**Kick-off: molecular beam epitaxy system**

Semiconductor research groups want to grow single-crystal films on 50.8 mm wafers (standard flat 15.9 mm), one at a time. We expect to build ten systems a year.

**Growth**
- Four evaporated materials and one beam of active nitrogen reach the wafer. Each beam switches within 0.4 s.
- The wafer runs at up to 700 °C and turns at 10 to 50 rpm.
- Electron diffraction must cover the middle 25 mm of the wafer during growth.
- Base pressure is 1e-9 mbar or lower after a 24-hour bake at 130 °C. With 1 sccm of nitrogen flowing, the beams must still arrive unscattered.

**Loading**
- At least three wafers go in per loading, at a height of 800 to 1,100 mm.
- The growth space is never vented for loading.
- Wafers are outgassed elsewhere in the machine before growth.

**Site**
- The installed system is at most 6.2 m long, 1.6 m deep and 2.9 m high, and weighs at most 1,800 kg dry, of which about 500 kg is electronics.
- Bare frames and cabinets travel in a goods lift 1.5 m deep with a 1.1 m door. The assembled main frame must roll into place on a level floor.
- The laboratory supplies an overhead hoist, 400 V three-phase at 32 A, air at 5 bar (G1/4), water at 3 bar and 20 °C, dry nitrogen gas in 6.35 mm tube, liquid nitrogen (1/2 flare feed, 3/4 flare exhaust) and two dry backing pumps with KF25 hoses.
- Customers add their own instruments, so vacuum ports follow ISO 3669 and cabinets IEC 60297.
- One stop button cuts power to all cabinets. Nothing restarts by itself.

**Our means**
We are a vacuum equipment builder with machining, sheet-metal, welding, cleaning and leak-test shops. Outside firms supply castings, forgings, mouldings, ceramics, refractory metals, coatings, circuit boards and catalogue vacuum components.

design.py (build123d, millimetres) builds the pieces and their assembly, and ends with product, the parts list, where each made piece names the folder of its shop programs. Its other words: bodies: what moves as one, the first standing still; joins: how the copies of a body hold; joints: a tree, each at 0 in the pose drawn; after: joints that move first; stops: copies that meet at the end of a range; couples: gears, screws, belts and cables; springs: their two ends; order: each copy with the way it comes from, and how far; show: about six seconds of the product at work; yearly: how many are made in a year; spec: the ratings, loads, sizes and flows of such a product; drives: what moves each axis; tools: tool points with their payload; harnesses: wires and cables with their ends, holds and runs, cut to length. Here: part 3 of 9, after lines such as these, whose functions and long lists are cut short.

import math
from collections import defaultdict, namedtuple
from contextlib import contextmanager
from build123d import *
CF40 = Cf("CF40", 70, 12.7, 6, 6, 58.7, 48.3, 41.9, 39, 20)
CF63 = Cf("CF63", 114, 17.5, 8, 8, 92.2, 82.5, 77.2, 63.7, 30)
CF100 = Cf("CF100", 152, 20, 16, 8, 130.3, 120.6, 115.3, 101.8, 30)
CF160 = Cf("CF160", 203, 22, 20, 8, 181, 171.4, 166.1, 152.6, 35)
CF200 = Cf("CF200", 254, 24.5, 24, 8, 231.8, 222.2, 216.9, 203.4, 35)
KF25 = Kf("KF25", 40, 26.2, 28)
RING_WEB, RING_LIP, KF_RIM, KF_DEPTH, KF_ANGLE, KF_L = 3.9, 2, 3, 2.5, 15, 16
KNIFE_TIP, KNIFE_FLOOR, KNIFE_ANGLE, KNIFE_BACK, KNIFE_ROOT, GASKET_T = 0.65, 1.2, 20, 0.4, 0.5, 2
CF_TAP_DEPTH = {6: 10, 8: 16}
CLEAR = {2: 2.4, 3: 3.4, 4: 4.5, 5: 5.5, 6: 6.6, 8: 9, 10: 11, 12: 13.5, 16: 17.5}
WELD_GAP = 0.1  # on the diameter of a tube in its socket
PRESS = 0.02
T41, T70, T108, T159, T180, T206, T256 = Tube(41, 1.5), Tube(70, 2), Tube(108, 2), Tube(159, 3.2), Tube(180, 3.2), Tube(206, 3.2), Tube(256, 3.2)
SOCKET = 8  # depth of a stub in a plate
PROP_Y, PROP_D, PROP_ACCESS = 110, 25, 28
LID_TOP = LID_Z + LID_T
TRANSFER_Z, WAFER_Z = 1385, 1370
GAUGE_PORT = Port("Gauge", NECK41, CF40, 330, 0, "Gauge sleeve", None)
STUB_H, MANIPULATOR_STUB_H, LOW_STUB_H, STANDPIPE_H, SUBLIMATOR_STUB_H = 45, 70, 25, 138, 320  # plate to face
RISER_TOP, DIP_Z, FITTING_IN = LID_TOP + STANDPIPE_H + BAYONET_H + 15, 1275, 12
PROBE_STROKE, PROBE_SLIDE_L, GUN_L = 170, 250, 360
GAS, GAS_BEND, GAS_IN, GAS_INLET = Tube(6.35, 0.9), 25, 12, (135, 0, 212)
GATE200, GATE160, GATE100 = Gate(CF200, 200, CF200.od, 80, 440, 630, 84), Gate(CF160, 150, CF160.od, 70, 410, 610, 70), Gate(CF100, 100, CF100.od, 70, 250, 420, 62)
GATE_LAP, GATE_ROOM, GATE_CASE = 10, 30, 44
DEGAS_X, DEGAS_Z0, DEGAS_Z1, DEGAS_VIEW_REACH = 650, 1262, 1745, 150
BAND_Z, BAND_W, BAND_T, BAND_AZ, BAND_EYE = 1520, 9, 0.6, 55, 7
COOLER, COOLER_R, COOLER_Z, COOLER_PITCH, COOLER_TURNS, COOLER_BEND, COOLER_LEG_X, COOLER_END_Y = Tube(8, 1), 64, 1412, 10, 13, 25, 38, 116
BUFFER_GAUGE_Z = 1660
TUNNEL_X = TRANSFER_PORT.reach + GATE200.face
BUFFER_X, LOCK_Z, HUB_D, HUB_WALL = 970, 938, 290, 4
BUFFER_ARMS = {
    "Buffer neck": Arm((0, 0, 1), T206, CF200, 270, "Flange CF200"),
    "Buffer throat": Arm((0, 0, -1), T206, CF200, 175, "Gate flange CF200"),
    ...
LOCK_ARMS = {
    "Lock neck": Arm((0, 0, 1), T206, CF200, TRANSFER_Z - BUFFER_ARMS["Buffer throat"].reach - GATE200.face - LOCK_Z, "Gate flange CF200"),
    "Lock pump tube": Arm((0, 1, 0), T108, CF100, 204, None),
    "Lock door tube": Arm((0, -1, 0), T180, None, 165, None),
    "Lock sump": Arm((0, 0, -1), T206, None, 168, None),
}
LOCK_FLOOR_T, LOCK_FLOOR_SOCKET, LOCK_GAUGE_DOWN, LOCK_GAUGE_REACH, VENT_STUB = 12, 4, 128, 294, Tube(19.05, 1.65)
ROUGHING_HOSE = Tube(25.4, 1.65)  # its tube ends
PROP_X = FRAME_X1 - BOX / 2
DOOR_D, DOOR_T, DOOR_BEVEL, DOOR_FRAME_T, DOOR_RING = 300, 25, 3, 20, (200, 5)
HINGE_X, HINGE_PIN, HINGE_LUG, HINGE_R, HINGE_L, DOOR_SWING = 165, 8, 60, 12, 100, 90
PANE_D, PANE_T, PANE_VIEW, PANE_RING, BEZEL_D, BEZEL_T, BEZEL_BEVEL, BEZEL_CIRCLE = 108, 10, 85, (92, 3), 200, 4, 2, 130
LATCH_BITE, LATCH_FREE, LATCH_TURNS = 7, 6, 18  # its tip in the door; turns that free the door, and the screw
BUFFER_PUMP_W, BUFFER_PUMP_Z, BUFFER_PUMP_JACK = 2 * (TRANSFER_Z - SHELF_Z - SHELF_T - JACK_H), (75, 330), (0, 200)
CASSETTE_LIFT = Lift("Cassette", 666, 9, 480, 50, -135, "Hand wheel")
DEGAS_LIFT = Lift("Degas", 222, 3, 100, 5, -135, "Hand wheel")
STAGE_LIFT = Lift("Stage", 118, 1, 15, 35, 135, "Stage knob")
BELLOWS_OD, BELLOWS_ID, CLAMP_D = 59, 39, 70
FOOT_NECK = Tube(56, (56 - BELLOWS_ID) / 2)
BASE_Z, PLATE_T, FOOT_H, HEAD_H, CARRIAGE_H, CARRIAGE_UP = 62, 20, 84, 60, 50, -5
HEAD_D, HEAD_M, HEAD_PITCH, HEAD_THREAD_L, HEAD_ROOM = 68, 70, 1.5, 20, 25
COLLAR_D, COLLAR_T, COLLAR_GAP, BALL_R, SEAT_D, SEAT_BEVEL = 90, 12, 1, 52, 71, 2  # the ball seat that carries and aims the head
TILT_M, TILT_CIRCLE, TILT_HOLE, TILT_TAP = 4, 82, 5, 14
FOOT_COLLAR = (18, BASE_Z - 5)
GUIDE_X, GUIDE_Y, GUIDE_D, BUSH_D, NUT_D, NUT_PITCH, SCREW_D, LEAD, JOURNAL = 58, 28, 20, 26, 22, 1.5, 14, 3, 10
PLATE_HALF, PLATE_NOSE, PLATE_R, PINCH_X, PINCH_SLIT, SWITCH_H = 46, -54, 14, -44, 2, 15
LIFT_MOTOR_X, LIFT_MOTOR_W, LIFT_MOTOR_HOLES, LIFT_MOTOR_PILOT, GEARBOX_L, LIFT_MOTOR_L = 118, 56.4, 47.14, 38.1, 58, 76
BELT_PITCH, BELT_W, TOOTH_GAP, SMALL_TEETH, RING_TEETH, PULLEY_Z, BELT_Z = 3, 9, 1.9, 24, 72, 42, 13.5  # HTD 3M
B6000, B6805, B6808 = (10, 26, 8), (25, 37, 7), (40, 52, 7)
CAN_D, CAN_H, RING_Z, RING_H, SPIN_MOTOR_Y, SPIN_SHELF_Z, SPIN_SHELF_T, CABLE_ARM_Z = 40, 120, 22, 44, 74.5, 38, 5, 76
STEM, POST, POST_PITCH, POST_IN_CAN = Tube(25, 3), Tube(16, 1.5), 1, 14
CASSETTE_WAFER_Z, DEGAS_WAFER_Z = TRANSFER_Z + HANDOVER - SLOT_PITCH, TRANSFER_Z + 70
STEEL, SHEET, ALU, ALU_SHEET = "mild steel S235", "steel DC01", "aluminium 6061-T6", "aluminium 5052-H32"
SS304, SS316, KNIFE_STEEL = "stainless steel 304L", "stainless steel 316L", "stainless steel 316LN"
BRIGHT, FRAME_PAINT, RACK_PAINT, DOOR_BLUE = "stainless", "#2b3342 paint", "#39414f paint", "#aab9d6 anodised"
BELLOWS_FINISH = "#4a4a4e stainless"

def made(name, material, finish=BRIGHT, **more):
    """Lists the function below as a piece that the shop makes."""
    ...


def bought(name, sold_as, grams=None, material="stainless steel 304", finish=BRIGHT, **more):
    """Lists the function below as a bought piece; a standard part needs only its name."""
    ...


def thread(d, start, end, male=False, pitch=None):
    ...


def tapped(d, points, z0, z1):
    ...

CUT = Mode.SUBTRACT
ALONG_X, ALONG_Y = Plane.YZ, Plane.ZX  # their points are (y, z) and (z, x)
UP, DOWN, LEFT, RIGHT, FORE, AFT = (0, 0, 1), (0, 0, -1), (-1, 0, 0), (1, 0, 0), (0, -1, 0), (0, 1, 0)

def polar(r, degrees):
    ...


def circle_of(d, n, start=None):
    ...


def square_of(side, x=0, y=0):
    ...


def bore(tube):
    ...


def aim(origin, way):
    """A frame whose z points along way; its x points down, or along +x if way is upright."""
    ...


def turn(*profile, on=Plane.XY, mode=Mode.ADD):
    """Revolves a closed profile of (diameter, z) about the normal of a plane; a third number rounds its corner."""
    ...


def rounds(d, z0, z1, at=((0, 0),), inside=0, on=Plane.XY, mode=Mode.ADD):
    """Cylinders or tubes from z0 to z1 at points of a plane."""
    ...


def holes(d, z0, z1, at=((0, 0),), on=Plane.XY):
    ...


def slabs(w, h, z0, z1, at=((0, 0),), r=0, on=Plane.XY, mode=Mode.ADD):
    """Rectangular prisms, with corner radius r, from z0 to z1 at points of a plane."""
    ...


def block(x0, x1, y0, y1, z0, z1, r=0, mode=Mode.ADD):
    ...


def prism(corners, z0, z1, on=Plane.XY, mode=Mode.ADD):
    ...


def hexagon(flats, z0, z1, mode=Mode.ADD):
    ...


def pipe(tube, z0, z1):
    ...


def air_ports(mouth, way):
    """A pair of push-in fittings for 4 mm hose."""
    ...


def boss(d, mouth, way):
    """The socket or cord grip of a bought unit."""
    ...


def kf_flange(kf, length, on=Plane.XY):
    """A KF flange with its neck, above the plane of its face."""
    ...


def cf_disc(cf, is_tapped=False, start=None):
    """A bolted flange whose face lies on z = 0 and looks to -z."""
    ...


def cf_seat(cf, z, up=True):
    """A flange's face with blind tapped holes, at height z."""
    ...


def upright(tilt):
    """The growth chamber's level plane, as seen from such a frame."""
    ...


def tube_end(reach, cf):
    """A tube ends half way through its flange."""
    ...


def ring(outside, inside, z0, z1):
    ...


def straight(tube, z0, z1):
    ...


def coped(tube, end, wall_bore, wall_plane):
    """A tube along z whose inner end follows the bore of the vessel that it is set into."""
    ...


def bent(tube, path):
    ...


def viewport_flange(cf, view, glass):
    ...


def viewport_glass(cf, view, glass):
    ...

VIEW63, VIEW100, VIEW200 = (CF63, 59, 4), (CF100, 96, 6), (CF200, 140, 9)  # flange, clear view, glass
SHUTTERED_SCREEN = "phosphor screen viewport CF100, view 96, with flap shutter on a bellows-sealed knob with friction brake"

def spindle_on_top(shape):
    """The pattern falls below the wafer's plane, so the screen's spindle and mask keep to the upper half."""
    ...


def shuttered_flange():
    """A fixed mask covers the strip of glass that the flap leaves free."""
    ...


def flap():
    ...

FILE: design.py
@bought("Diffraction screen", SHUTTERED_SCREEN, 1720)
def make_diffraction_screen():
    return spindle_on_top(shuttered_flange())


@bought("Diffraction screen glass", SHUTTERED_SCREEN, 112, "glass", "white plastic")
def make_diffraction_screen_glass():
    return viewport_glass(*VIEW100)


@bought("Diffraction screen flap", SHUTTERED_SCREEN, 90)
def make_diffraction_screen_flap():
    return spindle_on_top(flap())


@bought("Viewport CF200", "vacuum viewport CF200, view 140", 6400)
def make_viewport_cf200():
    return viewport_flange(*VIEW200)


@bought("Viewport CF200 glass", "vacuum viewport CF200, view 140", 350, "glass", "clear")
def make_viewport_cf200_glass():
    return viewport_glass(*VIEW200)


def gate_name(gate):
    return f"bellows-sealed UHV gate valve {gate.cf.name}, air cylinder with end switches"


def gate_stroke(gate):
    return gate.bore + GATE_LAP


def gate_air(gate):
    return gate.cylinder / 2 + 14, gate.bonnet + 12, gate.face / 2


def gate_lead(gate):
    return gate.cylinder / 2 + 5, gate.bonnet + 40, gate.face / 2


def gate_threads(gate):
    places, deep = circle_of(gate.cf.circle, gate.cf.n), CF_TAP_DEPTH[8]
    return tapped(8, places, 0, deep) + tapped(8, places, gate.face, gate.face - deep)


def bonnet_screws(gate):
    count = gate.cf.n // 4 + 1
    return [(z, (gate.wide - 16) * (k / (count - 1) - 0.5)) for z in (9.5, gate.face - 9.5) for k in range(count)]


def gate_body(gate):
    half, mid, plate = gate.wide / 2, gate.face / 2, gate.bore / 2 + 5
    stem = [(mid, 0)]
    with BuildPart() as body:
        rounds(gate.cf.od - 1, 0, gate.face)
        block(-half, half, -half, gate.bonnet - 30, mid - GATE_CASE / 2, mid + GATE_CASE / 2, r=6)
        block(-half - 4, half + 4, gate.bonnet - 36, gate.bonnet, 4, gate.face - 4)
        slabs(gate.cylinder - 6, gate.cylinder - 6, gate.bonnet, gate.top, stem, 14, ALONG_Y)
        for y in (gate.bonnet, gate.top - 20):
            slabs(gate.cylinder, gate.cylinder, y, y + 20, stem, 6, ALONG_Y)
        rounds(18, gate.top, gate.top + 25, stem, on=ALONG_Y)  # position switch
        rounds(10, gate.top, gate.top + 5, square_of(gate.cylinder - 18, mid), inside=5, on=ALONG_Y)  # tie rod nuts
        rounds(10, gate.bonnet - 41, gate.bonnet - 36, bonnet_screws(gate), on=ALONG_Y)
        air_ports(gate_air(gate), RIGHT)
        boss(9, gate_lead(gate), RIGHT)
        block(-plate - 0.1, plate + 0.1, -plate, plate + gate_stroke(gate), mid - GATE_ROOM / 2, mid + GATE_ROOM / 2, mode=CUT)
        holes(16.1, 0, gate.top + 22, stem, ALONG_Y)
        holes(gate.bore, 0, gate.face)
        cf_seat(gate.cf, 0, up=False)
        cf_seat(gate.cf, gate.face)
    return body.part


def gate_plate(gate):
    mid = gate.face / 2
    with BuildPart() as plate:
        rounds(gate.bore + 10, mid - GATE_ROOM / 2 + 0.05, mid + GATE_ROOM / 2 - 0.05)
        rounds(16, 0, gate.top + 20 - gate_stroke(gate), [(mid, 0)], on=ALONG_Y)
    return plate.part


@bought("Gate body CF200", gate_name(GATE200), 19900, threads=gate_threads(GATE200))
def make_gate_body_cf200():
    return gate_body(GATE200)


@bought("Gate plate CF200", gate_name(GATE200), 4200)
def make_gate_plate_cf200():
    return gate_plate(GATE200)


@bought("Gate body CF160", gate_name(GATE160), 14500, threads=gate_threads(GATE160))
def make_gate_body_cf160():
    return gate_body(GATE160)


@bought("Gate plate CF160", gate_name(GATE160), 2420)
def make_gate_plate_cf160():
    return gate_plate(GATE160)


@bought("Gate body CF100", gate_name(GATE100), 8000, threads=gate_threads(GATE100))
def make_gate_body_cf100():
    """An exhaust throttle hangs from its cylinder's end cap."""
    body, y, z = gate_body(GATE100), GATE100.top - 8, GATE100.face / 2
    with BuildPart() as valve:
        add(body)
        rounds(8, -60, -GATE100.cylinder / 2, [(y, z)], on=ALONG_X)
        rounds(14, y - 6, y + 22, [(z, -60)], on=ALONG_Y)
    return valve.part


@bought("Gate plate CF100", gate_name(GATE100), 1150)
def make_gate_plate_cf100():
    return gate_plate(GATE100)


ION_PUMP = "ion pump CF160, 500 l/s, 7 kV"
ION_PUMP_W, ION_PUMP_Z, ION_PUMP_BODY, ION_PUMP_END = 205, (73, 413), 115, 228
ANODE_Y, ANODE_T, ANODE_Z, ANODE_PITCH = 94, 18, sum(ION_PUMP_Z) / 2, 32
ANODE_CELLS = [(ANODE_Z + ANODE_PITCH * (row - 3.5), ANODE_PITCH * (column - 2)) for row in range(8) for column in range(5)]


@bought("Ion pump body", ION_PUMP, 30000)
def make_ion_pump_body():
    """Before each magnet, a block of anode cells stands on insulators between a titanium cathode and the wall"""
    floor, roof = ION_PUMP_Z[0] + 8, ION_PUMP_Z[1] - 8
    with BuildPart() as pump:
        cf_disc(CF160)
        rounds(T159.od, CF160.thick, ION_PUMP_Z[0])
        slabs(ION_PUMP_W - 6, 2 * ION_PUMP_BODY, *ION_PUMP_Z)
        holes(bore(T159), 0, floor)
        slabs(ION_PUMP_W - 22, 2 * ION_PUMP_BODY - 12, floor, roof, mode=CUT)
        for y in (-ANODE_Y, ANODE_Y):
            slabs(5 * ANODE_PITCH + 2, ANODE_T, ANODE_Z - 4 * ANODE_PITCH - 1, ANODE_Z + 4 * ANODE_PITCH + 1, [(0, y)])
            holes(ANODE_PITCH - 2, y - ANODE_T / 2, y + ANODE_T / 2, ANODE_CELLS, ALONG_Y)
            rounds(12, floor, ANODE_Z - 4 * ANODE_PITCH, [(-48, y), (48, y)])
            slabs(5 * ANODE_PITCH + 2, 2, floor, roof - 20, [(0, y - math.copysign(15, y))])
        rounds(30, -ION_PUMP_W / 2 - 50, 3 - ION_PUMP_W / 2, [(60, 300)], on=ALONG_X)  # high-voltage socket
    return pump.part


@bought("Ion pump magnet", ION_PUMP, 84000, "ferrite magnet", "#3d3d48 paint")
def make_ion_pump_magnet():
    with BuildPart() as magnet:
        block(-ION_PUMP_W / 2, ION_PUMP_W / 2, ION_PUMP_BODY, ION_PUMP_END, *ION_PUMP_Z, r=6)
        block(-ION_PUMP_W / 2 - 12, -ION_PUMP_W / 2, 0, ION_PUMP_END - 30, ION_PUMP_Z[0] + 20, ANODE_Z + 20)  # return yoke
        holes(12, ION_PUMP_Z[1] - 22, ION_PUMP_Z[1], [(0, (ION_PUMP_BODY + ION_PUMP_END) / 2)])  # for the hoist's eye bolts
        mirror(about=Plane.XZ)
    return magnet.part


@bought("Buffer ion pump", "ion pump CF160, 150 l/s, 7 kV", 42000)
def make_buffer_ion_pump():
    with BuildPart() as pump:
        cf_disc(CF160, start=0)
        rounds(T159.od, CF160.thick, BUFFER_PUMP_Z[0])
        slabs(BUFFER_PUMP_W, BUFFER_PUMP_W, *BUFFER_PUMP_Z, r=8)
        rounds(30, BUFFER_PUMP_Z[1], BUFFER_PUMP_Z[1] + 20)
        holes(bore(T159), 0, BUFFER_PUMP_Z[1] - 10)
    return pump.part


Turbo = namedtuple("Turbo", "cf neck d length outlet socket")
LOCK_TURBO, GROWTH_TURBO = Turbo(CF100, T108.od, 126, 200, (90, 0, 140), (0, 75, 182)), Turbo(CF160, T159.od, 176, 230, (115, 0, 160), (0, 100, 205))


def turbopump(size):
    with BuildPart() as pump:
        cf_disc(size.cf)
        turn((0, size.cf.thick), (size.neck, size.cf.thick), (size.neck, 105), (size.d, 110), (size.d, size.length - 4), (size.d - 8, size.length), (0, size.length))
        rounds(23, 0, size.socket[1], [(size.socket[2], 0)], on=ALONG_Y)
        outlet = Plane(size.outlet, UP, LEFT)
        kf_flange(KF25, 45, outlet)
        holes(24, 0, 20, on=outlet)
        holes(size.neck - 9, 0, 25)
    return pump.part


@bought("Turbopump", "turbomolecular pump CF100, 300 l/s, backing KF25, 24 V 180 W", 8000)
def make_turbopump():
    return turbopump(LOCK_TURBO)


@bought("Growth turbopump", "turbomolecular pump CF160, 700 l/s, backing KF25, 48 V 380 W", 15000)
def make_growth_turbopump():
    """380 l/s at the wafer: 1 sccm of nitrogen stands at 4.5e-5 mbar, where the free path is seven times the sources' throw."""
    return turbopump(GROWTH_TURBO)


ROUGHING_Y = LOCK_ARMS["Lock pump tube"].reach + GATE100.face + LOCK_TURBO.outlet[2]
ROUGHING_Z = LOCK_GAUGE_DOWN - LOCK_TURBO.outlet[0] - RING_WEB
ROUGHING_PORT, FORELINE_AT, ROUGHING_LEAD = 56, (0, -50, 72), (0, -26, 165)


@bought("Roughing valve", "backing and roughing valve block KF25, two solenoid seats, normally shut, 24 V 2 x 6 W", 1250, "aluminium", "#8f94a6 paint")
def make_roughing_valve():
    """It joins the backing pump, at its rear flange, to the turbopump above, to the lock by the union in front, or to neither. The lock's 20 l take 90 s to 0.1 mbar."""
    union, foreline = Plane(aim((0, ROUGHING_PORT, ROUGHING_Z), FORE)), Plane(aim(FORELINE_AT, AFT))
    with BuildPart() as valve:
        kf_flange(KF25, KF_L)
        slabs(54, 54, KF_L, 96, r=4)
        turn((0, 96), (30, 96), (30, 110), (44, 110), (44, 186), (40, 188), (0, 188))
        boss(9, ROUGHING_LEAD, FORE)
        kf_flange(KF25, 25, foreline)
        turn((0, 0), (34, 0), (34, 16), (30, 16), (30, 30), (0, 30), on=union)
        holes(24, 0, 20)
        holes(24, 0, 60, on=foreline)
        holes(ROUGHING_HOSE.od, 0, FITTING_IN, on=union)
        holes(bore(ROUGHING_HOSE), 0, 60, on=union)
    return valve.part


@bought("Roughing hose", "corrugated stainless vacuum hose DN25 with tube ends 25.4, 270 long", 140)
def make_roughing_hose():
    start, end = bore(T206) / 2 - 1, ROUGHING_Y - ROUGHING_PORT + FITTING_IN
    with BuildPart() as hose:
        pipe(ROUGHING_HOSE, start, end)
        for k in range(-16, 17):
            middle = (start + end) / 2 + 6 * k
            rounds(33, middle - 1.5, middle + 1.5, inside=ROUGHING_HOSE.od)
    return hose.part


def cf40_unit(*outside, probe=None):
    """A round instrument on a CF40 flange: its profile behind the flange, and the diameter and length of what it holds into the vacuum."""
    with BuildPart() as unit:
        cf_disc(CF40)
        turn((0, CF40.thick), (outside[0][0], CF40.thick), *outside, (0, outside[-1][1]))
        if probe:
            rounds(probe[0], -probe[1], KNIFE_FLOOR)
        else:
            holes(24, 0, 40)
    return unit.part


@bought("Sublimation pump", "titanium sublimation cartridge CF40, three filaments, 50 A", 1300)
def make_sublimation_pump():
    """Three leads carry the filaments, and the middle rod is their return"""
    head, leads, clamps, end = cf40_unit((42, 45), (34, 48), (34, 60), probe=(28, 6)), circle_of(19, 3), -400, -515
    with BuildPart() as cartridge:
        add(head)
        rounds(6, end, 0)
        rounds(5, clamps, 0, leads)
        rounds(2, end, clamps, leads)
        for z in (clamps / 2, clamps + 20, end):
            rounds(28, z - 5, z)
    return cartridge.part


@bought("Diffraction gun", "RHEED electron gun CF40 with potted high-voltage lead, 25 kV, 100 uA", 4200)
def make_diffraction_gun():
    return cf40_unit((41, 50), (80, 50), (80, 150), (64, 155), (64, 330), (30, 335), (30, GUN_L))


@bought("Ion gauge", "nude Bayard-Alpert ion gauge CF63, 3e-11 mbar, 12 V 30 W", 1350)
def make_ion_gauge():
    """A grid cage round the collector, and a hairpin filament beside it"""
    end = -85
    with BuildPart() as gauge:
        cf_disc(CF63)
        rounds(38, CF63.thick, 42)
        rounds(1.6, end, KNIFE_FLOOR, circle_of(22, 4))
        for k in range(6):
            rounds(23, end + 9 * k, end + 9 * k + 1, inside=21)
        rounds(1, end + 5, KNIFE_FLOOR, [(0, 0), (15, -2), (15, 2)])
        slabs(1.2, 5.2, end + 4, end + 5, [(15, 0)])
    return gauge.part


@bought("Gas analyser", "quadrupole gas analyser CF40, 200 amu, 24 V 60 W", 2700)
def make_gas_analyser():
    return cf40_unit((41, 130), (96, 130), (96, 310), probe=(32, 60))


@bought("Lock gauge", "full-range gauge CF40, Pirani and cold cathode, 1000 to 5e-9 mbar, 24 V 2 W", 900)
def make_lock_gauge():
    """The Pirani tells when the lock is vented or roughed, and lights the cold cathode only under 1e-2 mbar."""
    return cf40_unit((30, 38), (42, 42), (42, 146), (22, 156), (10, 158), (10, 181))


BUFFER_GAUGE_L = 85


@bought("Buffer gauge", "bakeable inverted magnetron gauge CF40, 1e-11 mbar, 24 V 2 W", 950)
def make_buffer_gauge():
    return cf40_unit((38, 42), (62, 42), (62, BUFFER_GAUGE_L))


def gas_inlet(z, out):
    """A compression fitting 1/4 toward +x, and its passage to the axis."""
    rounds(11, 0, out - 10, [(0, z)], on=ALONG_X)
    prism([(y, z + v) for y, v in circle_of(16.5, 6)], out - 10, out, ALONG_X)
    holes(GAS.od, out - GAS_IN, out, [(0, z)], ALONG_X)
    holes(4, 0, out, [(0, z)], ALONG_X)


@bought("Vent valve", "solenoid vent valve with weld end 19.05 and 0.1 bar relief, 24 V 4 W, normally shut", 480, finish="#3a3d4c paint")
def make_vent_valve():
    with BuildPart() as valve:
        turn((0, -SOCKET), (VENT_STUB.od, -SOCKET), (VENT_STUB.od, 35), (36, 35), (36, 65), (46, 65), (46, 115), (12, 115), (12, 125), (0, 125))
        rounds(14, 0, 30, [(48, 0)], on=ALONG_Y)  # relief valve
        gas_inlet(48, 34)  # dry nitrogen
        holes(bore(VENT_STUB), -SOCKET, 56)
    return valve.part


@bought("Leak valve", "all-metal leak valve CF40", 1100, finish="brass")
def make_leak_valve():
    case = cf40_unit((38, 42), (54, 42), (54, 66), (48, 70))
    with BuildPart() as valve:
        add(case)
        gas_inlet(54, 40)
        holes(3, 0, 57)
    return valve.part


FLUX = "beam flux ion gauge CF40 on a bellows-sealed air slide, stroke 170"
BALANCE = "bakeable quartz balance CF40, crystal 14, on a bellows-sealed air slide, stroke 170"
PROBE_AIR, PROBE_HEAD, PROBE_GUIDE, PROBE_PISTON = (35, 0, 100), PROBE_STROKE - GAUGE_PORT.reach, 60, 10


def probe_slide():
    with BuildPart() as case:
        cf_disc(CF40)
        rounds(41, CF40.thick, PROBE_SLIDE_L)
        air_ports(PROBE_AIR, RIGHT)
        holes(10.1, 0, PROBE_GUIDE)
        slabs(30, 19, PROBE_GUIDE, PROBE_GUIDE + PROBE_STROKE + PROBE_PISTON, r=9, mode=CUT)  # an oval bore keeps the head facing down
    return case.part


def probe_rod(start):
    piston = PROBE_GUIDE + PROBE_STROKE
    rounds(10, start, piston)
    slabs(29.9, 18.9, piston, piston + PROBE_PISTON, r=9)


@bought("Flux gauge slide", FLUX, 1900)
def make_flux_gauge_slide():
    return probe_slide()


@bought("Flux gauge probe", FLUX, 280)
def make_flux_gauge_probe():
    with BuildPart() as probe:
        rounds(25, PROBE_HEAD - 20, PROBE_HEAD + 30)
        block(-8, 0, -7, 7, PROBE_HEAD - 16, PROBE_HEAD + 20, mode=CUT)
        block(0, 13, -13, 13, PROBE_HEAD - 20, PROBE_HEAD + 20, mode=CUT)  # the hood is open below, toward all five sources
        rounds(1.5, PROBE_HEAD - 16, PROBE_HEAD + 20, [(0, 0), (-4, -4), (-4, 4)])  # collector and filament
        probe_rod(PROBE_HEAD + 30)
    return probe.part


@bought("Quartz balance slide", BALANCE, 1900)
def make_quartz_balance_slide():
    return probe_slide()


@bought("Quartz balance", BALANCE, 310)
def make_quartz_balance():
    """Run in between main shutter and platen, its crystal looks down every chimney from 22 under the wafer's centre."""
    with BuildPart() as balance:
        rounds(24, -7, 7, [(0, PROBE_HEAD)], on=ALONG_X)
        probe_rod(PROBE_HEAD + 8)
        holes(8, 6, 7, [(0, PROBE_HEAD)], ALONG_X)
    return balance.part


@bought("Cable band", "stainless band clamp 206 x 9 with tie eye", 35, finish="steel")
def make_cable_band():
    r, half = T206.od / 2, BAND_W / 2
    with BuildPart() as band:
        rounds(T206.od + 2 * BAND_T, -half, half)
        block(0, r + BAND_EYE, -3, 3, -half, half)
        block(r + 2, r + BAND_EYE - 2, -3, 3, 1.5 - half, half - 1.5, mode=CUT)
        rounds(8, 3, 28, [(r + 3, 0)], on=ALONG_X)  # worm
        holes(T206.od, -half, half)
        block(-0.5, 0.5, 0, 2 * r, -half, half, mode=CUT)
    return band.part


# ================================================================ degassing chamber, buffer and load lock
def hub(arms):
    with BuildPart() as ball:
        Sphere(HUB_D / 2)
        Sphere(HUB_D / 2 - HUB_WALL, mode=CUT)
        for arm in arms.values():
            holes(arm.tube.od + WELD_GAP, 0, HUB_D, on=Plane(aim((0, 0, 0), arm.way)))
    return ball.part


def hub_depth(tube):
    """Where a tube meets the inside of a hub."""
    return math.floor(math.sqrt((HUB_D / 2 - HUB_WALL) ** 2 - (tube.od / 2) ** 2))


def arm_tube(arm):
    return straight(arm.tube, hub_depth(arm.tube), tube_end(arm.reach, arm.cf))


@made("Buffer hub", SS304)
def make_buffer_hub():
    return hub(BUFFER_ARMS)


@made("Lock hub", SS304)
def make_lock_hub():
    return hub(LOCK_ARMS)


@made("Buffer neck", SS304)
def make_buffer_neck():
    return arm_tube(BUFFER_ARMS["Buffer neck"])


@made("Buffer throat", SS304)
def make_buffer_throat():
    return arm_tube(BUFFER_ARMS["Buffer throat"])


@made("Buffer window tube", SS304)
def make_buffer_window_tube():
    return arm_tube(BUFFER_ARMS["Buffer window tube"])


@made("Buffer pump tube", SS304)
def make_buffer_pump_tube():
    return arm_tube(BUFFER_ARMS["Buffer pump tube"])


@made("Buffer rod tube", SS304)
def make_buffer_rod_tube():
    return arm_tube(BUFFER_ARMS["Buffer rod tube"])


@made("Lock neck", SS304)
def make_lock_neck():
    return arm_tube(LOCK_ARMS["Lock neck"])


@made("Lock pump tube", KNIFE_STEEL)
def make_lock_pump_tube():
    """So short that it is turned in one with its CF100 flange"""
    length = LOCK_ARMS["Lock pump tube"].reach - hub_depth(T108)
    with BuildPart() as tube:
        cf_disc(CF100)
        rounds(T108.od, CF100.thick, length)
        holes(GATE100.bore, 0, length)
    return tube.part


@made("Lock door tube", SS304)
def make_lock_door_tube():
    return arm_tube(LOCK_ARMS["Lock door tube"])


@made("Lock sump", SS304)
def make_lock_sump():
    with BuildPart() as sump:
        pipe(T206, hub_depth(T206), LOCK_ARMS["Lock sump"].reach + LOCK_FLOOR_SOCKET)
        holes(T41.od + WELD_GAP, 0, T206.od, [(0, LOCK_GAUGE_DOWN)], ALONG_X)
        holes(ROUGHING_HOSE.od + WELD_GAP, -T206.od, 0, [(LOCK_GAUGE_DOWN, 0)], ALONG_Y)
    return sump.part


@made("Lock gauge tube", SS304)
def make_lock_gauge_tube():
    return coped(T41, tube_end(LOCK_GAUGE_REACH, CF40), bore(T206), upright(0))


LOCK_PROPS = [(PROP_X - BUFFER_X, s * PROP_Y) for s in (-1, 1)]


@made("Lock floor", SS304)
def make_lock_floor():
    with BuildPart() as floor:
        rounds(T206.od + 8, 0, LOCK_FLOOR_T)
        slabs(40, 2 * PROP_Y + 40, 0, LOCK_FLOOR_T, [(PROP_X - BUFFER_X, 0)], 15)
        holes(T206.od + WELD_GAP, LOCK_FLOOR_T - LOCK_FLOOR_SOCKET, LOCK_FLOOR_T)
        holes(VENT_STUB.od + WELD_GAP, 0, LOCK_FLOOR_T)
    return floor.part


@made("Tunnel", SS304)
def make_tunnel():
    reach = BUFFER_ARMS["Tunnel"].reach
    with BuildPart() as tunnel:
        pipe(T180, hub_depth(T180), reach)
        holes(bore(T206), -200, 200, [(0, reach)], ALONG_X)
    return tunnel.part

COOLER_LEGS = [(COOLER_Z, COOLER_LEG_X), (COOLER_Z + COOLER_TURNS * COOLER_PITCH, -COOLER_LEG_X)]  # z, x


def degas_coil_path(ease=3):
    """Over the length "ease" each level leg passes into the coil's pitch."""
    (z0, x0), (z1, x1) = COOLER_LEGS
    with BuildLine() as path:
        helix = Rot(0, 0, 90) * Helix(COOLER_PITCH, z1 - z0, COOLER_R, (0, 0, z0), mode=Mode.PRIVATE)
        coil = helix.trim(ease / helix.length, 1 - ease / helix.length)
        add(coil)
        way_in, way_out = ([coil @ end + (coil % end) * side * ease] * bool(ease) for end, side in ((0, -1), (1, 1)))
        FilletPolyline((x0, COOLER_END_Y, z0), (x0, COOLER_R, z0), *way_in, coil @ 0, radius=COOLER_BEND)
        FilletPolyline(coil @ 1, *way_out, (x1, COOLER_R, z1), (x1, COOLER_END_Y, z1), radius=COOLER_BEND)
    return path.wire().order_edges()


@made("Degas coil", SS316)
def make_degas_coil():
    """A water-cooled shield round the heater, in one length so that no joint lies between water and vacuum."""
    return bent(COOLER, degas_coil_path())


@made("Degas shell", SS304)
def make_degas_shell():
    with BuildPart() as shell:
        pipe(T206, DEGAS_Z0, tube_end(DEGAS_Z1, CF200))
        holes(T180.od + WELD_GAP, -T206.od, T206.od, [(0, TRANSFER_Z)], ALONG_X)
        holes(T70.od + WELD_GAP, -T206.od, 0, [(TRANSFER_Z, 0)], ALONG_Y)
        holes(T41.od + WELD_GAP, 0, T206.od, [(BUFFER_GAUGE_Z, 0)], ALONG_Y)
        holes(COOLER.od + WELD_GAP, 0, T206.od, COOLER_LEGS, ALONG_Y)
    return shell.part


@made("Degas floor", SS304)
def make_degas_floor():
    with BuildPart() as floor:
        turn((0, -8), (T206.od - 6, -8), (T206.od, -5), (T206.od, 0), (bore(T206) - WELD_GAP, 0), (bore(T206) - WELD_GAP, 3), (0, 3))
    return floor.part


@made("Degas gate tube", SS304)
def make_degas_gate_tube():
    return coped(T180, tube_end(DEGAS_X - TUNNEL_X, CF200), bore(T206), upright(0))


@made("Degas view tube", SS304)
def make_degas_view_tube():
    return coped(T70, tube_end(DEGAS_VIEW_REACH, CF63), bore(T206), upright(0))


# ---------------------------------------------------------------- lock door; z runs outward from the seal's face, y up
DOOR_GROOVE, PANE_GROOVE, PANE_DEPTH = 0.76 * DOOR_RING[1], 2.2, PANE_T + 0.25  # the bezel never pinches the glass
HINGE_AT = [(DOOR_T / 2, HINGE_X)]
LATCH_X, LATCH_W, LATCH_FOOT, LATCH_HOLE, LATCH_NOSE = (-168, -151), 28, -146, 10, 7.9
LATCH_SHOULDER, LATCH_KNOB = LATCH_BITE - DOOR_D / 2 - LATCH_X[0], (36, 54)
LATCH_THREAD, LATCH_RELIEF = (LATCH_BITE + 1, LATCH_SHOULDER - 3), 7.7
DOOR_SWITCH_AT, DOOR_SWITCH_L = polar(132, 215), 40
PANE_SEAT, PANE_GROOVE_D = PANE_D + 0.5, (PANE_RING[0], PANE_RING[0] + 8)
CLEVIS_X, CLEVIS_Z, CLEVIS_GAP = (140, HINGE_X - 7, HINGE_X + DOOR_T / 2, HINGE_X + 23), (-DOOR_FRAME_T, -2, DOOR_T - 4, 38), HINGE_LUG + 0.2  # foot, ears, web, back


def o_ring(size):
    with BuildPart() as seal:
        Torus((size[0] + size[1]) / 2, size[1] / 2)
    return seal.part


@made("Door frame", SS304)
def make_door_frame():
    mean = sum(DOOR_RING) + 0.8
    with BuildPart() as frame:
        rounds(DOOR_D, -DOOR_FRAME_T, 0, inside=bore(T180))
        holes(T180.od + WELD_GAP, -DOOR_FRAME_T, -DOOR_FRAME_T / 2)
        turn((mean - 4.5, 0), (mean + 4.5, 0), (mean + 8, -DOOR_GROOVE), (mean - 8, -DOOR_GROOVE), mode=CUT)  # a dovetail keeps the ring in
        holes(8, -DOOR_FRAME_T, 0, [DOOR_SWITCH_AT])
    return frame.part


@bought("Door switch", "inductive proximity switch M8 x 1, 2 mm range on aluminium, two-wire, 24 V 100 mA", 14, threads=[thread(8, (0, 0, 0), (0, 0, DOOR_SWITCH_L), True, 1)])
def make_door_switch():
    with BuildPart() as switch:
        rounds(8, 0.5, DOOR_SWITCH_L)
        hexagon(13, DOOR_FRAME_T, DOOR_FRAME_T + 4)
    return switch.part


@bought("Door ring", "ORING 200x5", 24, "rubber FKM", "black rubber")
def make_door_ring():
    return o_ring(DOOR_RING)


def door_outline():
    with BuildSketch() as outline:
        Circle(DOOR_D / 2)
        Rectangle(HINGE_X + HINGE_R, HINGE_LUG, align=(Align.MIN, Align.CENTER))
        fillet(outline.vertices().filter_by_position(Axis.X, 0, DOOR_D / 2), 9)
    return outline.sketch


@made("Door", ALU, DOOR_BLUE)
def make_door():
    outline = door_outline()
    with BuildPart() as door:
        extrude(outline, DOOR_T)
        chamfer(door.edges().group_by(Axis.Z)[-1], DOOR_BEVEL)
        slabs(DOOR_T, 2 * (HINGE_X + HINGE_R), -DOOR_D, DOOR_D, [(DOOR_T / 2, 0)], HINGE_R, ALONG_Y, Mode.INTERSECT)
        holes(PANE_VIEW, 0, DOOR_T)
        holes(PANE_SEAT, DOOR_T - PANE_DEPTH, DOOR_T)
        holes(HINGE_PIN + 0.1, -HINGE_LUG / 2, HINGE_LUG / 2, HINGE_AT, ALONG_Y)
        holes(LATCH_HOLE, -DOOR_D / 2, LATCH_BITE + 4 - DOOR_D / 2, [(0, DOOR_T / 2)], ALONG_X)
        rounds(PANE_GROOVE_D[1], DOOR_T - PANE_DEPTH - PANE_GROOVE, DOOR_T - PANE_DEPTH, inside=PANE_GROOVE_D[0], mode=CUT)
        holes(4, DOOR_T - 10, DOOR_T, circle_of(BEZEL_CIRCLE, 4))
    return door.part


@bought("Pane ring", "ORING 92x3", 4, "rubber FKM", "black rubber")
def make_pane_ring():
    return o_ring(PANE_RING)


@bought("Door pane", "borosilicate sight glass 108 x 10", 205, "glass", "clear")
def make_door_pane():
    return ring(PANE_D, 0, 0, PANE_T)


@made("Door bezel", ALU_SHEET, DOOR_BLUE)
def make_door_bezel():
    with BuildPart() as bezel:
        turn((PANE_VIEW, 0), (BEZEL_D, 0), (BEZEL_D, BEZEL_T), (PANE_VIEW, BEZEL_T))
        chamfer(bezel.edges().filter_by(GeomType.CIRCLE).group_by(Axis.Z)[-1], BEZEL_BEVEL)
        holes(CLEAR[4], 0, BEZEL_T, circle_of(BEZEL_CIRCLE, 4))
    return bezel.part


@made("Door clevis", SS304)
def make_door_clevis():
    """Its web stops the door when it stands square."""
    (foot, ear, web, back), (z0, z1, z2, z3), half = CLEVIS_X, CLEVIS_Z, HINGE_L / 2
    with BuildPart() as clevis:
        prism([(z0, foot), (z1, foot), (z1, ear), (z2, ear), (z2, web), (z3, web), (z3, back), (z0, back)], -half, half, ALONG_Y)
        block(foot, web, -CLEVIS_GAP / 2, CLEVIS_GAP / 2, z0, z3, mode=CUT)
        holes(DOOR_D + WELD_GAP, -DOOR_FRAME_T, 0)
        holes(HINGE_PIN - PRESS, -half, half, HINGE_AT, ALONG_Y)
    return clevis.part


@bought("Hinge pin", "ISO2338 8x100")
def make_hinge_pin():
    return ring(HINGE_PIN, 0, 0, HINGE_L)


@made("Latch block", SS304, threads=[thread(10, (LATCH_X[0], 0, DOOR_T / 2), (LATCH_X[1], 0, DOOR_T / 2))])
def make_latch_block():
    with BuildPart() as latch:
        block(LATCH_X[0], LATCH_FOOT, -LATCH_W / 2, LATCH_W / 2, *CLEVIS_Z[:2])
        block(*LATCH_X, -LATCH_W / 2, LATCH_W / 2, CLEVIS_Z[1], DOOR_T)
        holes(DOOR_D + WELD_GAP, -DOOR_FRAME_T, 0)
        holes(10, *LATCH_X, [(0, DOOR_T / 2)], ALONG_X)
    return latch.part


@made("Latch screw", "stainless steel 303", threads=[thread(10, (0, 0, LATCH_THREAD[0]), (0, 0, LATCH_THREAD[1]), True)])
def make_latch_screw():
    """Its cone catches the door 3.5 ajar and draws it onto the ring; the vacuum does the last millimetre."""
    (t0, t1), (k0, k1), nose = LATCH_THREAD, LATCH_KNOB, LATCH_NOSE
    with BuildPart() as screw:
        turn((0, 0), (3, 0), (nose, 4), (nose, t0), (10, t0 + 1), (10, t1), (LATCH_RELIEF, t1), (LATCH_RELIEF, LATCH_SHOULDER), (0, LATCH_SHOULDER))
        turn((0, LATCH_SHOULDER), (16, LATCH_SHOULDER), (16, k0), (30, k0), (32, k0 + 1), (32, k1 - 1), (30, k1), (0, k1))
    return screw.part


# ================================================================ lifts
GUIDES = [(GUIDE_X, -GUIDE_Y), (GUIDE_X, GUIDE_Y)]
SCREW_AT, LIFT_MOTOR_AT = [(GUIDE_X, 0)], [(LIFT_MOTOR_X, 0)]
BASE_TOP, GUIDE_SOCKET, GUIDE_TAP, NUT_L, PINCH_SEAT, PINCH_SINK, SCREW_PASSAGE = BASE_Z + PLATE_T, 8, 14, 42, 12, 11, 22
GUIDE_SEAT, GUIDE_PRESS = 18, 0.06  # still tight in aluminium at 150 C
SCREW_END_ROOM = 1.5  # over the upper bearing
GUARD_W, GUARD_H, GUARD_R, PULLEY_ROOM, PILOT_DEPTH, BELT_WAY, BELT_WAY_Y = 36, 12, 16, 29, 3, 5, 11.5
BELT_SPAN, BELT_X = LIFT_MOTOR_X - GUIDE_X, (LIFT_MOTOR_X + GUIDE_X) / 2
SPIN_BRACKET_HOLES = [(30, -12), (30, 12)]  # height on the carriage, x
TILT_SCREWS = circle_of(TILT_CIRCLE, 3)
BALL_Z = BALL_R * math.sqrt(2) - SEAT_D / 2 - SEAT_BEVEL  # the ball's centre, over the carriage


def carriage_z(lift):
    return FOOT_H + lift.bellows + CARRIAGE_UP


def head_plate_z(lift):
    return carriage_z(lift) + CARRIAGE_H + lift.up + HEAD_ROOM


def lift_top(lift):
    """From the foot's face to the travelling CF40 face."""
    return FOOT_H + lift.bellows + HEAD_H


STAGE_FOOT_Z = LID_TOP + MANIPULATOR_STUB_H + CF160.thick
DEGAS_FOOT_Z = DEGAS_Z1 + CF200.thick
CASSETTE_FOOT_Z = TRANSFER_Z + BUFFER_ARMS["Buffer neck"].reach + CF200.thick
# The wafer's face, from each travelling face
STAGE_DROP = WAFER_Z - STAGE_FOOT_Z - lift_top(STAGE_LIFT)
DEGAS_DROP = DEGAS_WAFER_Z - DEGAS_FOOT_Z - lift_top(DEGAS_LIFT)
CASSETTE_DROP = CASSETTE_WAFER_Z - CASSETTE_FOOT_Z - lift_top(CASSETTE_LIFT)


def pinch_bore(thick):
    """A slit bore that one screw draws shut."""
    holes(CLAMP_D, 0, thick)
    block(PLATE_NOSE, 0, -PINCH_SLIT / 2, PINCH_SLIT / 2, 0, thick, mode=CUT)
    at = [(thick / 2, PINCH_X)]
    holes(6, -15, 0, at, ALONG_Y)
    holes(CLEAR[6], 0, PINCH_SEAT, at, ALONG_Y)
    holes(PINCH_SINK, PINCH_SEAT, PLATE_HALF, at, ALONG_Y)


@made("Lift foot", KNIFE_STEEL)
def make_lift_foot():
    neck, (z0, z1) = FOOT_NECK.od, FOOT_COLLAR
    with BuildPart() as foot:
        turn((0, -SOCKET), (neck, -SOCKET), (neck, 0), (108, 0), (108, z0 - 2), (104, z0), (neck, z0), (neck, z1), (76, z1), (76, BASE_Z), (CLAMP_D - 0.04, BASE_Z), (CLAMP_D - 0.04, FOOT_H), (0, FOOT_H))
        holes(BELLOWS_ID, -SOCKET, FOOT_H)
    return foot.part


@made("Bellows head", KNIFE_STEEL, threads=[thread(HEAD_M, (0, 0, HEAD_H - HEAD_THREAD_L), (0, 0, HEAD_H), True, HEAD_PITCH)])
def make_bellows_head():
    with BuildPart() as head:
        threaded = HEAD_H - HEAD_THREAD_L
        turn((33, 0), (HEAD_D, 0), (HEAD_D, threaded - 1), (HEAD_M, threaded), (HEAD_M, HEAD_H - 1), (HEAD_D, HEAD_H), (33, HEAD_H))
        holes(B6805[1], HEAD_H + SPINDLE_BEARING_Z[0], HEAD_H)  # bearings 6805 slide in from above, as far as the floor
        cf_seat(CF40, HEAD_H)
    return head.part


def tilt_collar_blank():
    top = COLLAR_GAP + COLLAR_T
    with BuildPart() as blank:
        with Locations((0, 0, BALL_Z)):
            Sphere(BALL_R)
        rounds(COLLAR_D, -SEAT_BEVEL, COLLAR_GAP, mode=Mode.INTERSECT)
        turn((0, COLLAR_GAP), (COLLAR_D - 1, COLLAR_GAP), (COLLAR_D, COLLAR_GAP + 0.5), (COLLAR_D, top), (0, top))
        holes(HEAD_M - HEAD_PITCH, -SEAT_BEVEL, top)
    return blank.part


@made("Tilt collar", "stainless steel 303", threads=[thread(HEAD_M, (0, 0, -SEAT_BEVEL), (0, 0, COLLAR_GAP + COLLAR_T), pitch=HEAD_PITCH)])
def make_tilt_collar():
    """The head hangs in its thread, and its ball lies in the carriage's cone, hot or cold; neither it nor the head can turn.
    Its three screws rock it by 0.6 degrees each way and lock it. Under vacuum they bring the cassette onto the rod's line from 11 off, the degas cradle from 7."""
    blank = tilt_collar_blank()
    with BuildPart() as collar:
        add(blank)
        holes(HEAD_M, -SEAT_BEVEL, COLLAR_GAP + COLLAR_T)
        holes(TILT_HOLE, COLLAR_GAP, COLLAR_GAP + COLLAR_T, TILT_SCREWS)
    return collar.part


def bellows(length, packs=1):
    """Edge-welded packs, with a joining ring between each two."""
    with BuildPart() as stack:
        rounds(BELLOWS_OD, 0, length, inside=BELLOWS_ID)
        for k in range(1, packs):
            rounds(BELLOWS_OD, length * k / packs - 2, length * k / packs + 2, inside=BELLOWS_OD - 5, mode=CUT)
    return stack.part


@made("Stage bellows", SS316, BELLOWS_FINISH)
def make_stage_bellows():
    return bellows(STAGE_LIFT.bellows)


@made("Degas bellows", SS316, BELLOWS_FINISH)
def make_degas_bellows():
    return bellows(DEGAS_LIFT.bellows, DEGAS_LIFT.packs)


@made("Cassette bellows", SS316, BELLOWS_FINISH)
def make_cassette_bellows():
    return bellows(CASSETTE_LIFT.bellows, CASSETTE_LIFT.packs)


@made("Lift base", ALU, "aluminium")
def make_lift_base():
    """The belt runs sunk in the rib beneath it, where no finger reaches its nips."""
    with BuildPart() as base:
        block(PLATE_NOSE, LIFT_MOTOR_X + 32, -PLATE_HALF, PLATE_HALF, 0, PLATE_T, PLATE_R)
        slabs(BELT_SPAN + GUARD_W, GUARD_W, -GUARD_H, 0, [(BELT_X, 0)], GUARD_R)
        slabs(BELT_SPAN, BELT_WAY, -GUARD_H, 0, [(BELT_X, -BELT_WAY_Y), (BELT_X, BELT_WAY_Y)], mode=CUT)
        holes(PULLEY_ROOM, -GUARD_H, 0, SCREW_AT)
        holes(PULLEY_ROOM, -GUARD_H, PLATE_T, LIFT_MOTOR_AT)
        pinch_bore(PLATE_T)
        holes(GUIDE_SEAT, 0, PLATE_T, GUIDES)
        holes(SCREW_PASSAGE, 0, PLATE_T, SCREW_AT)
        holes(B6000[1] - PRESS / 2, PLATE_T - B6000[2], PLATE_T, SCREW_AT)
        holes(LIFT_MOTOR_PILOT + 0.1, PLATE_T - PILOT_DEPTH, PLATE_T, LIFT_MOTOR_AT)
        holes(CLEAR[5], 0, PLATE_T, square_of(LIFT_MOTOR_HOLES, LIFT_MOTOR_X))
    return base.part


@made("Carriage", ALU, "aluminium")
def make_carriage():
    with BuildPart() as carriage:
        block(PLATE_NOSE, GUIDE_X + 20, -PLATE_HALF, PLATE_HALF, 0, CARRIAGE_H, PLATE_R)
        turn((0, 0), (SEAT_D, 0), (SEAT_D, CARRIAGE_H - SEAT_BEVEL), (SEAT_D + 2 * SEAT_BEVEL, CARRIAGE_H), (0, CARRIAGE_H), mode=CUT)
        holes(TILT_M, CARRIAGE_H - TILT_TAP, CARRIAGE_H, TILT_SCREWS)
        holes(BUSH_D - PRESS, 0, CARRIAGE_H, GUIDES)
        holes(NUT_D, 0, CARRIAGE_H, SCREW_AT)
        holes(5, PLATE_HALF - 10, PLATE_HALF, SPIN_BRACKET_HOLES, ALONG_Y)
    return carriage.part


@made("Head plate", ALU, "aluminium")
def make_head_plate():
    """The screw stands on its lower bearing; the upper one is a light fit, and gives way as the screw grows in a bake."""
    with BuildPart() as plate:
        block(GUIDE_X - 18, GUIDE_X + 18, -PLATE_HALF, PLATE_HALF, 0, PLATE_T, PLATE_R)
        holes(GUIDE_D + 0.05, 0, GUIDE_SOCKET, GUIDES)
        holes(CLEAR[8], 0, PLATE_T, GUIDES)
        holes(B6000[1] - PRESS / 2, 0, B6000[2] + SCREW_END_ROOM, SCREW_AT)
        holes(SCREW_PASSAGE, 0, PLATE_T, SCREW_AT)
    return plate.part


def guide_rod(lift):
    top, foot = head_plate_z(lift) + GUIDE_SOCKET, GUIDE_SEAT + GUIDE_PRESS
    with BuildPart() as guide:
        turn((0, BASE_Z), (foot - 1, BASE_Z), (foot, BASE_Z + 1.5), (foot, BASE_TOP), (GUIDE_D, BASE_TOP), (GUIDE_D, top - 0.5), (GUIDE_D - 1, top), (0, top))
        holes(8, top - GUIDE_TAP, top)
    return guide.part


def lead_screw(lift):
    top = head_plate_z(lift)
    with BuildPart() as screw:
        rounds(JOURNAL, PULLEY_Z, top + PLATE_T + 30)
        rounds(SCREW_D, BASE_TOP, top)
    return screw.part


LEAD_SCREW = "lead screw Tr14x3 with screw-in bronze nut, ends machined"  # its root of 10.5 leaves full journals, which the nut passes


@made("Stage guide", "hardened shaft steel", "chrome")
def make_stage_guide():
    return guide_rod(STAGE_LIFT)


@bought("Stage screw", LEAD_SCREW, 260)
def make_stage_screw():
    return lead_screw(STAGE_LIFT)


@made("Degas guide", "hardened shaft steel", "chrome")
def make_degas_guide():
    return guide_rod(DEGAS_LIFT)


@bought("Degas screw", LEAD_SCREW, 340)
def make_degas_screw():
    return lead_screw(DEGAS_LIFT)


@made("Cassette guide", "hardened shaft steel", "chrome")
def make_cassette_guide():
    return guide_rod(CASSETTE_LIFT)


@bought("Cassette screw", LEAD_SCREW, 820)
def make_cassette_screw():
    return lead_screw(CASSETTE_LIFT)


@bought("Lead nut", LEAD_SCREW, 100, "bronze", "bronze", threads=[thread(NUT_D, (0, 0, 0), (0, 0, NUT_L), True, NUT_PITCH)])
def make_lead_nut():
    """The air's load on the bellows bears on its collar."""
    with BuildPart() as nut:
        rounds(NUT_D, 0, NUT_L)
        slabs(30, NUT_D - 2, -5, 0, r=4)
        holes(SCREW_D + 0.1, -5, NUT_L)
    return nut.part


@bought("Guide bush", "sintered bronze bush 20 x 26 x 50", 72, "sintered bronze", "bronze")
def make_guide_bush():
    return ring(BUSH_D, GUIDE_D + 0.05, 0, CARRIAGE_H)


SWITCH_L, SWITCH_AZ, SWITCH_LEAD_X, SWITCH_EYE = 52, -60, 47, 5
SENSING_AT, SENSING_D, SENSING_GAP = [(16.5, 0)], 6.5, 1


@bought("Limit switch", "inductive proximity switch 24 V, 2 mm range on all metals, in a 20 mm clamp collar", 70, "aluminium", "aluminium")
def make_limit_switch():
    """Its sunk face senses the carriage 1 before that meets the collar, which is the hard stop."""
    with BuildPart() as switch:
        rounds(34, 0, SWITCH_H)
        block(0, SWITCH_L, -8, 8, 0, SWITCH_H, r=2)
        holes(GUIDE_D, 0, SWITCH_H)
        block(-20, 0, -0.5, 0.5, 0, SWITCH_H, mode=CUT)
        block(SWITCH_L, SWITCH_L + SWITCH_EYE, -2, 2, 0, SWITCH_H)  # for a cable tie
        block(SWITCH_L, SWITCH_L + SWITCH_EYE - 2, -2, 2, 3, SWITCH_H - 3, mode=CUT)
        holes(SENSING_D + 3, SWITCH_H - 4, SWITCH_H, SENSING_AT)
        rounds(SENSING_D, SWITCH_H - 4, SWITCH_H - SENSING_GAP, SENSING_AT)
    return switch.part


WHEEL_SCREW_Z, WHEEL_BORE, WHEEL_DEPTH = 4, JOURNAL + 0.02, 32
WHEEL_DISH, WHEEL_RIM_Z, WHEEL_WEB_Z, WHEEL_HOLE = (26, 66), (18, 36), (24, 30), 14


def wheel_hub():
    holes(WHEEL_BORE, 0, WHEEL_DEPTH)
    holes(4, 0, 10, [(0, WHEEL_SCREW_Z)], ALONG_X)


@made("Hand wheel", ALU, "aluminium")
def make_hand_wheel():
    (hub, rim), (z0, z1) = WHEEL_DISH, WHEEL_RIM_Z
    with BuildPart() as wheel:
        turn((0, 0), (20, 0), (20, 12), (hub, z0), (hub, z1), (22, 52), (0, 52))
        turn((rim, z0), (78, z0), (82, z0 + 3), (82, z1 - 3), (78, z1), (rim, z1))
        rounds(rim, *WHEEL_WEB_Z)
        holes(WHEEL_HOLE, z0, z1, circle_of(48, 5))
        wheel_hub()
    return wheel.part


@made("Stage knob", ALU, "aluminium")
def make_stage_knob():
    with BuildPart() as knob:
        turn((0, 0), (20, 0), (20, 20), (40, 22), (42, 24), (42, 38), (38, 40), (0, 40))
        wheel_hub()
    return knob.part


LIFT_MOTOR = "NEMA 23 stepper motor with 5:1 planetary gearbox, 48 V 2.8 A, 6 N m"
LIFT_MOTOR_SOCKET = (0, -LIFT_MOTOR_W / 2 - 5, GEARBOX_L + LIFT_MOTOR_L - 12)


@bought("Lift gearbox", LIFT_MOTOR, 650, "aluminium", "aluminium", threads=tapped(5, square_of(LIFT_MOTOR_HOLES), 0, 13))
def make_lift_gearbox():
    with BuildPart() as gearbox:
        slabs(LIFT_MOTOR_W, LIFT_MOTOR_W, 0, 16, r=2)
        rounds(55, 16, GEARBOX_L - 10)
        slabs(LIFT_MOTOR_W, LIFT_MOTOR_W, GEARBOX_L - 10, GEARBOX_L, r=4)
        rounds(LIFT_MOTOR_PILOT, -1.6, 0)
        holes(5, 0, 13, square_of(LIFT_MOTOR_HOLES))
        holes(JOURNAL + 0.1, -2, 20)
        holes(20, 20, 30)
    return gearbox.part


@bought("Lift motor", LIFT_MOTOR, 1050, "laminated steel", "black paint")
def make_lift_motor():
    with BuildPart() as motor:
        slabs(LIFT_MOTOR_W, LIFT_MOTOR_W, GEARBOX_L, GEARBOX_L + LIFT_MOTOR_L, r=12)
        boss(12, LIFT_MOTOR_SOCKET, FORE)
    return motor.part


@bought("Lift motor shaft", LIFT_MOTOR, 60)
def make_lift_motor_shaft():
    with BuildPart() as shaft:
        rounds(JOURNAL, PULLEY_Z - BASE_TOP, 20)
        rounds(19.9, 20, 30)
    return shaft.part


def over_teeth(teeth):
    return teeth * BELT_PITCH / math.pi - 0.76


def tooth_gaps(teeth):
    return circle_of(over_teeth(teeth) - 0.6, teeth)


def pulley_rim(teeth, z):
    """The toothed band and its flanges, about the belt's middle at z."""
    d, half = over_teeth(teeth), BELT_W / 2 + 0.2
    rounds(d, z - half, z + half)
    holes(TOOTH_GAP, z - half, z + half, tooth_gaps(teeth))
    rounds(d + 5, z - half - 0.8, z - half)
    rounds(d + 5, z + half, z + half + 0.8)


def small_pulley(shaft):
    with BuildPart() as pulley:
        rounds(shaft + 10, 0, BELT_Z - 5)
        pulley_rim(SMALL_TEETH, BELT_Z)
        holes(shaft + 0.02, 0, 2 * BELT_Z)
        holes(4, 0, 10, [(0, WHEEL_SCREW_Z)], ALONG_X)
    return pulley.part


def belt(teeth_1, teeth_2, apart):  # without its teeth
    with BuildPart() as band:
        for extra, mode in ((1.2, Mode.ADD), (0, CUT)):
            r1, r2 = over_teeth(teeth_1) / 2 + extra, over_teeth(teeth_2) / 2 + extra
            (x1, y1), (x2, y2) = (polar(r, math.degrees(math.acos((r1 - r2) / apart))) for r in (r1, r2))
            with BuildSketch():
                with BuildLine():
                    Line((x1, y1), (apart + x2, y2))
                    ThreePointArc((apart + x2, y2), (apart + r2, 0), (apart + x2, -y2))
                    Line((apart + x2, -y2), (x1, -y1))
                    ThreePointArc((x1, -y1), (-r1, 0), (x1, y1))
                make_face()
            extrude(amount=BELT_W / 2, both=True, mode=mode)
    return band.part


@bought("Lift pulley", "timing pulley HTD 3M, 24 teeth, 9 mm belt, bore 10", 14, "aluminium", "aluminium", threads=[thread(4, (5, 0, WHEEL_SCREW_Z), (10, 0, WHEEL_SCREW_Z))])
def make_lift_pulley():
    return small_pulley(JOURNAL)


@bought("Lift belt", "timing belt HTD 3M, 9 wide, endless, 192 long", 4, "rubber", "black rubber", flexible=True)
def make_lift_belt():
    return belt(SMALL_TEETH, SMALL_TEETH, BELT_SPAN)


# ---------------------------------------------------------------- rotary drive of the growth stage
MAGNET_Z = (RING_Z + B6808[2], RING_Z + RING_H - B6808[2])
MAGNET_SCREW_Z = MAGNET_Z[0] + 4
SPIN_PULLEY_Z, SPIN_WALL, SPIN_PILOT = SPIN_SHELF_Z + SPIN_SHELF_T + 1, PLATE_HALF + 7, 22.1
SPIN_MOTOR, SPIN_MOTOR_HOLES = "NEMA stepper motor 17, 42 x 40, shaft 5, 0.42 N m, 24 V 1.7 A", square_of(31)
ROTARY_MAGNETS = "coaxial SmCo magnet coupling, canned, 2 N m, long inner hub"
SPINDLE_BEARING_Z = (8 - HEAD_H, -8.5)
RING_HUB, RING_BORE, RING_BAND = 62, B6808[1] - PRESS, (SPIN_PULLEY_Z + BELT_Z - 5.5, SPIN_PULLEY_Z + BELT_Z + 5.5)
CABLE_ARM_AZ, CABLE_ARM_T = 30, 10
HOME_AZ, HOME_R, HOME_GAP, HOME_M, HOME_PITCH, HOME_L, NOTCH_W, NOTCH_DEPTH = 70, 29, 0.5, 5, 0.5, 25, 8, 2.5
HOME_AT, NOTCH_AZ = polar(HOME_R, HOME_AZ - CABLE_ARM_AZ), HOME_AZ - STAGE_LIFT.az
HOME_NUT_Z = CABLE_ARM_Z + CABLE_ARM_T - RING_Z - RING_H - HOME_GAP


def post_thread(z0, z1, male=False):
    return [thread(POST.od, (0, 0, z0), (0, 0, z1), male, POST_PITCH)]


@made("Rotary can", KNIFE_STEEL, threads=post_thread(CAN_H - POST_IN_CAN, CAN_H))
def make_rotary_can():
    with BuildPart() as can:
        cf_disc(CF40)
        turn((0, CF40.thick), (43, CF40.thick), (43, RING_Z), (CAN_D, RING_Z), (CAN_D, CAN_H - 1), (CAN_D - 1, CAN_H), (0, CAN_H))
        holes(37, 0, RING_Z + RING_H)
        holes(POST.od, 0, CAN_H)  # under its thread it is reamed, and steadies the post
    return can.part
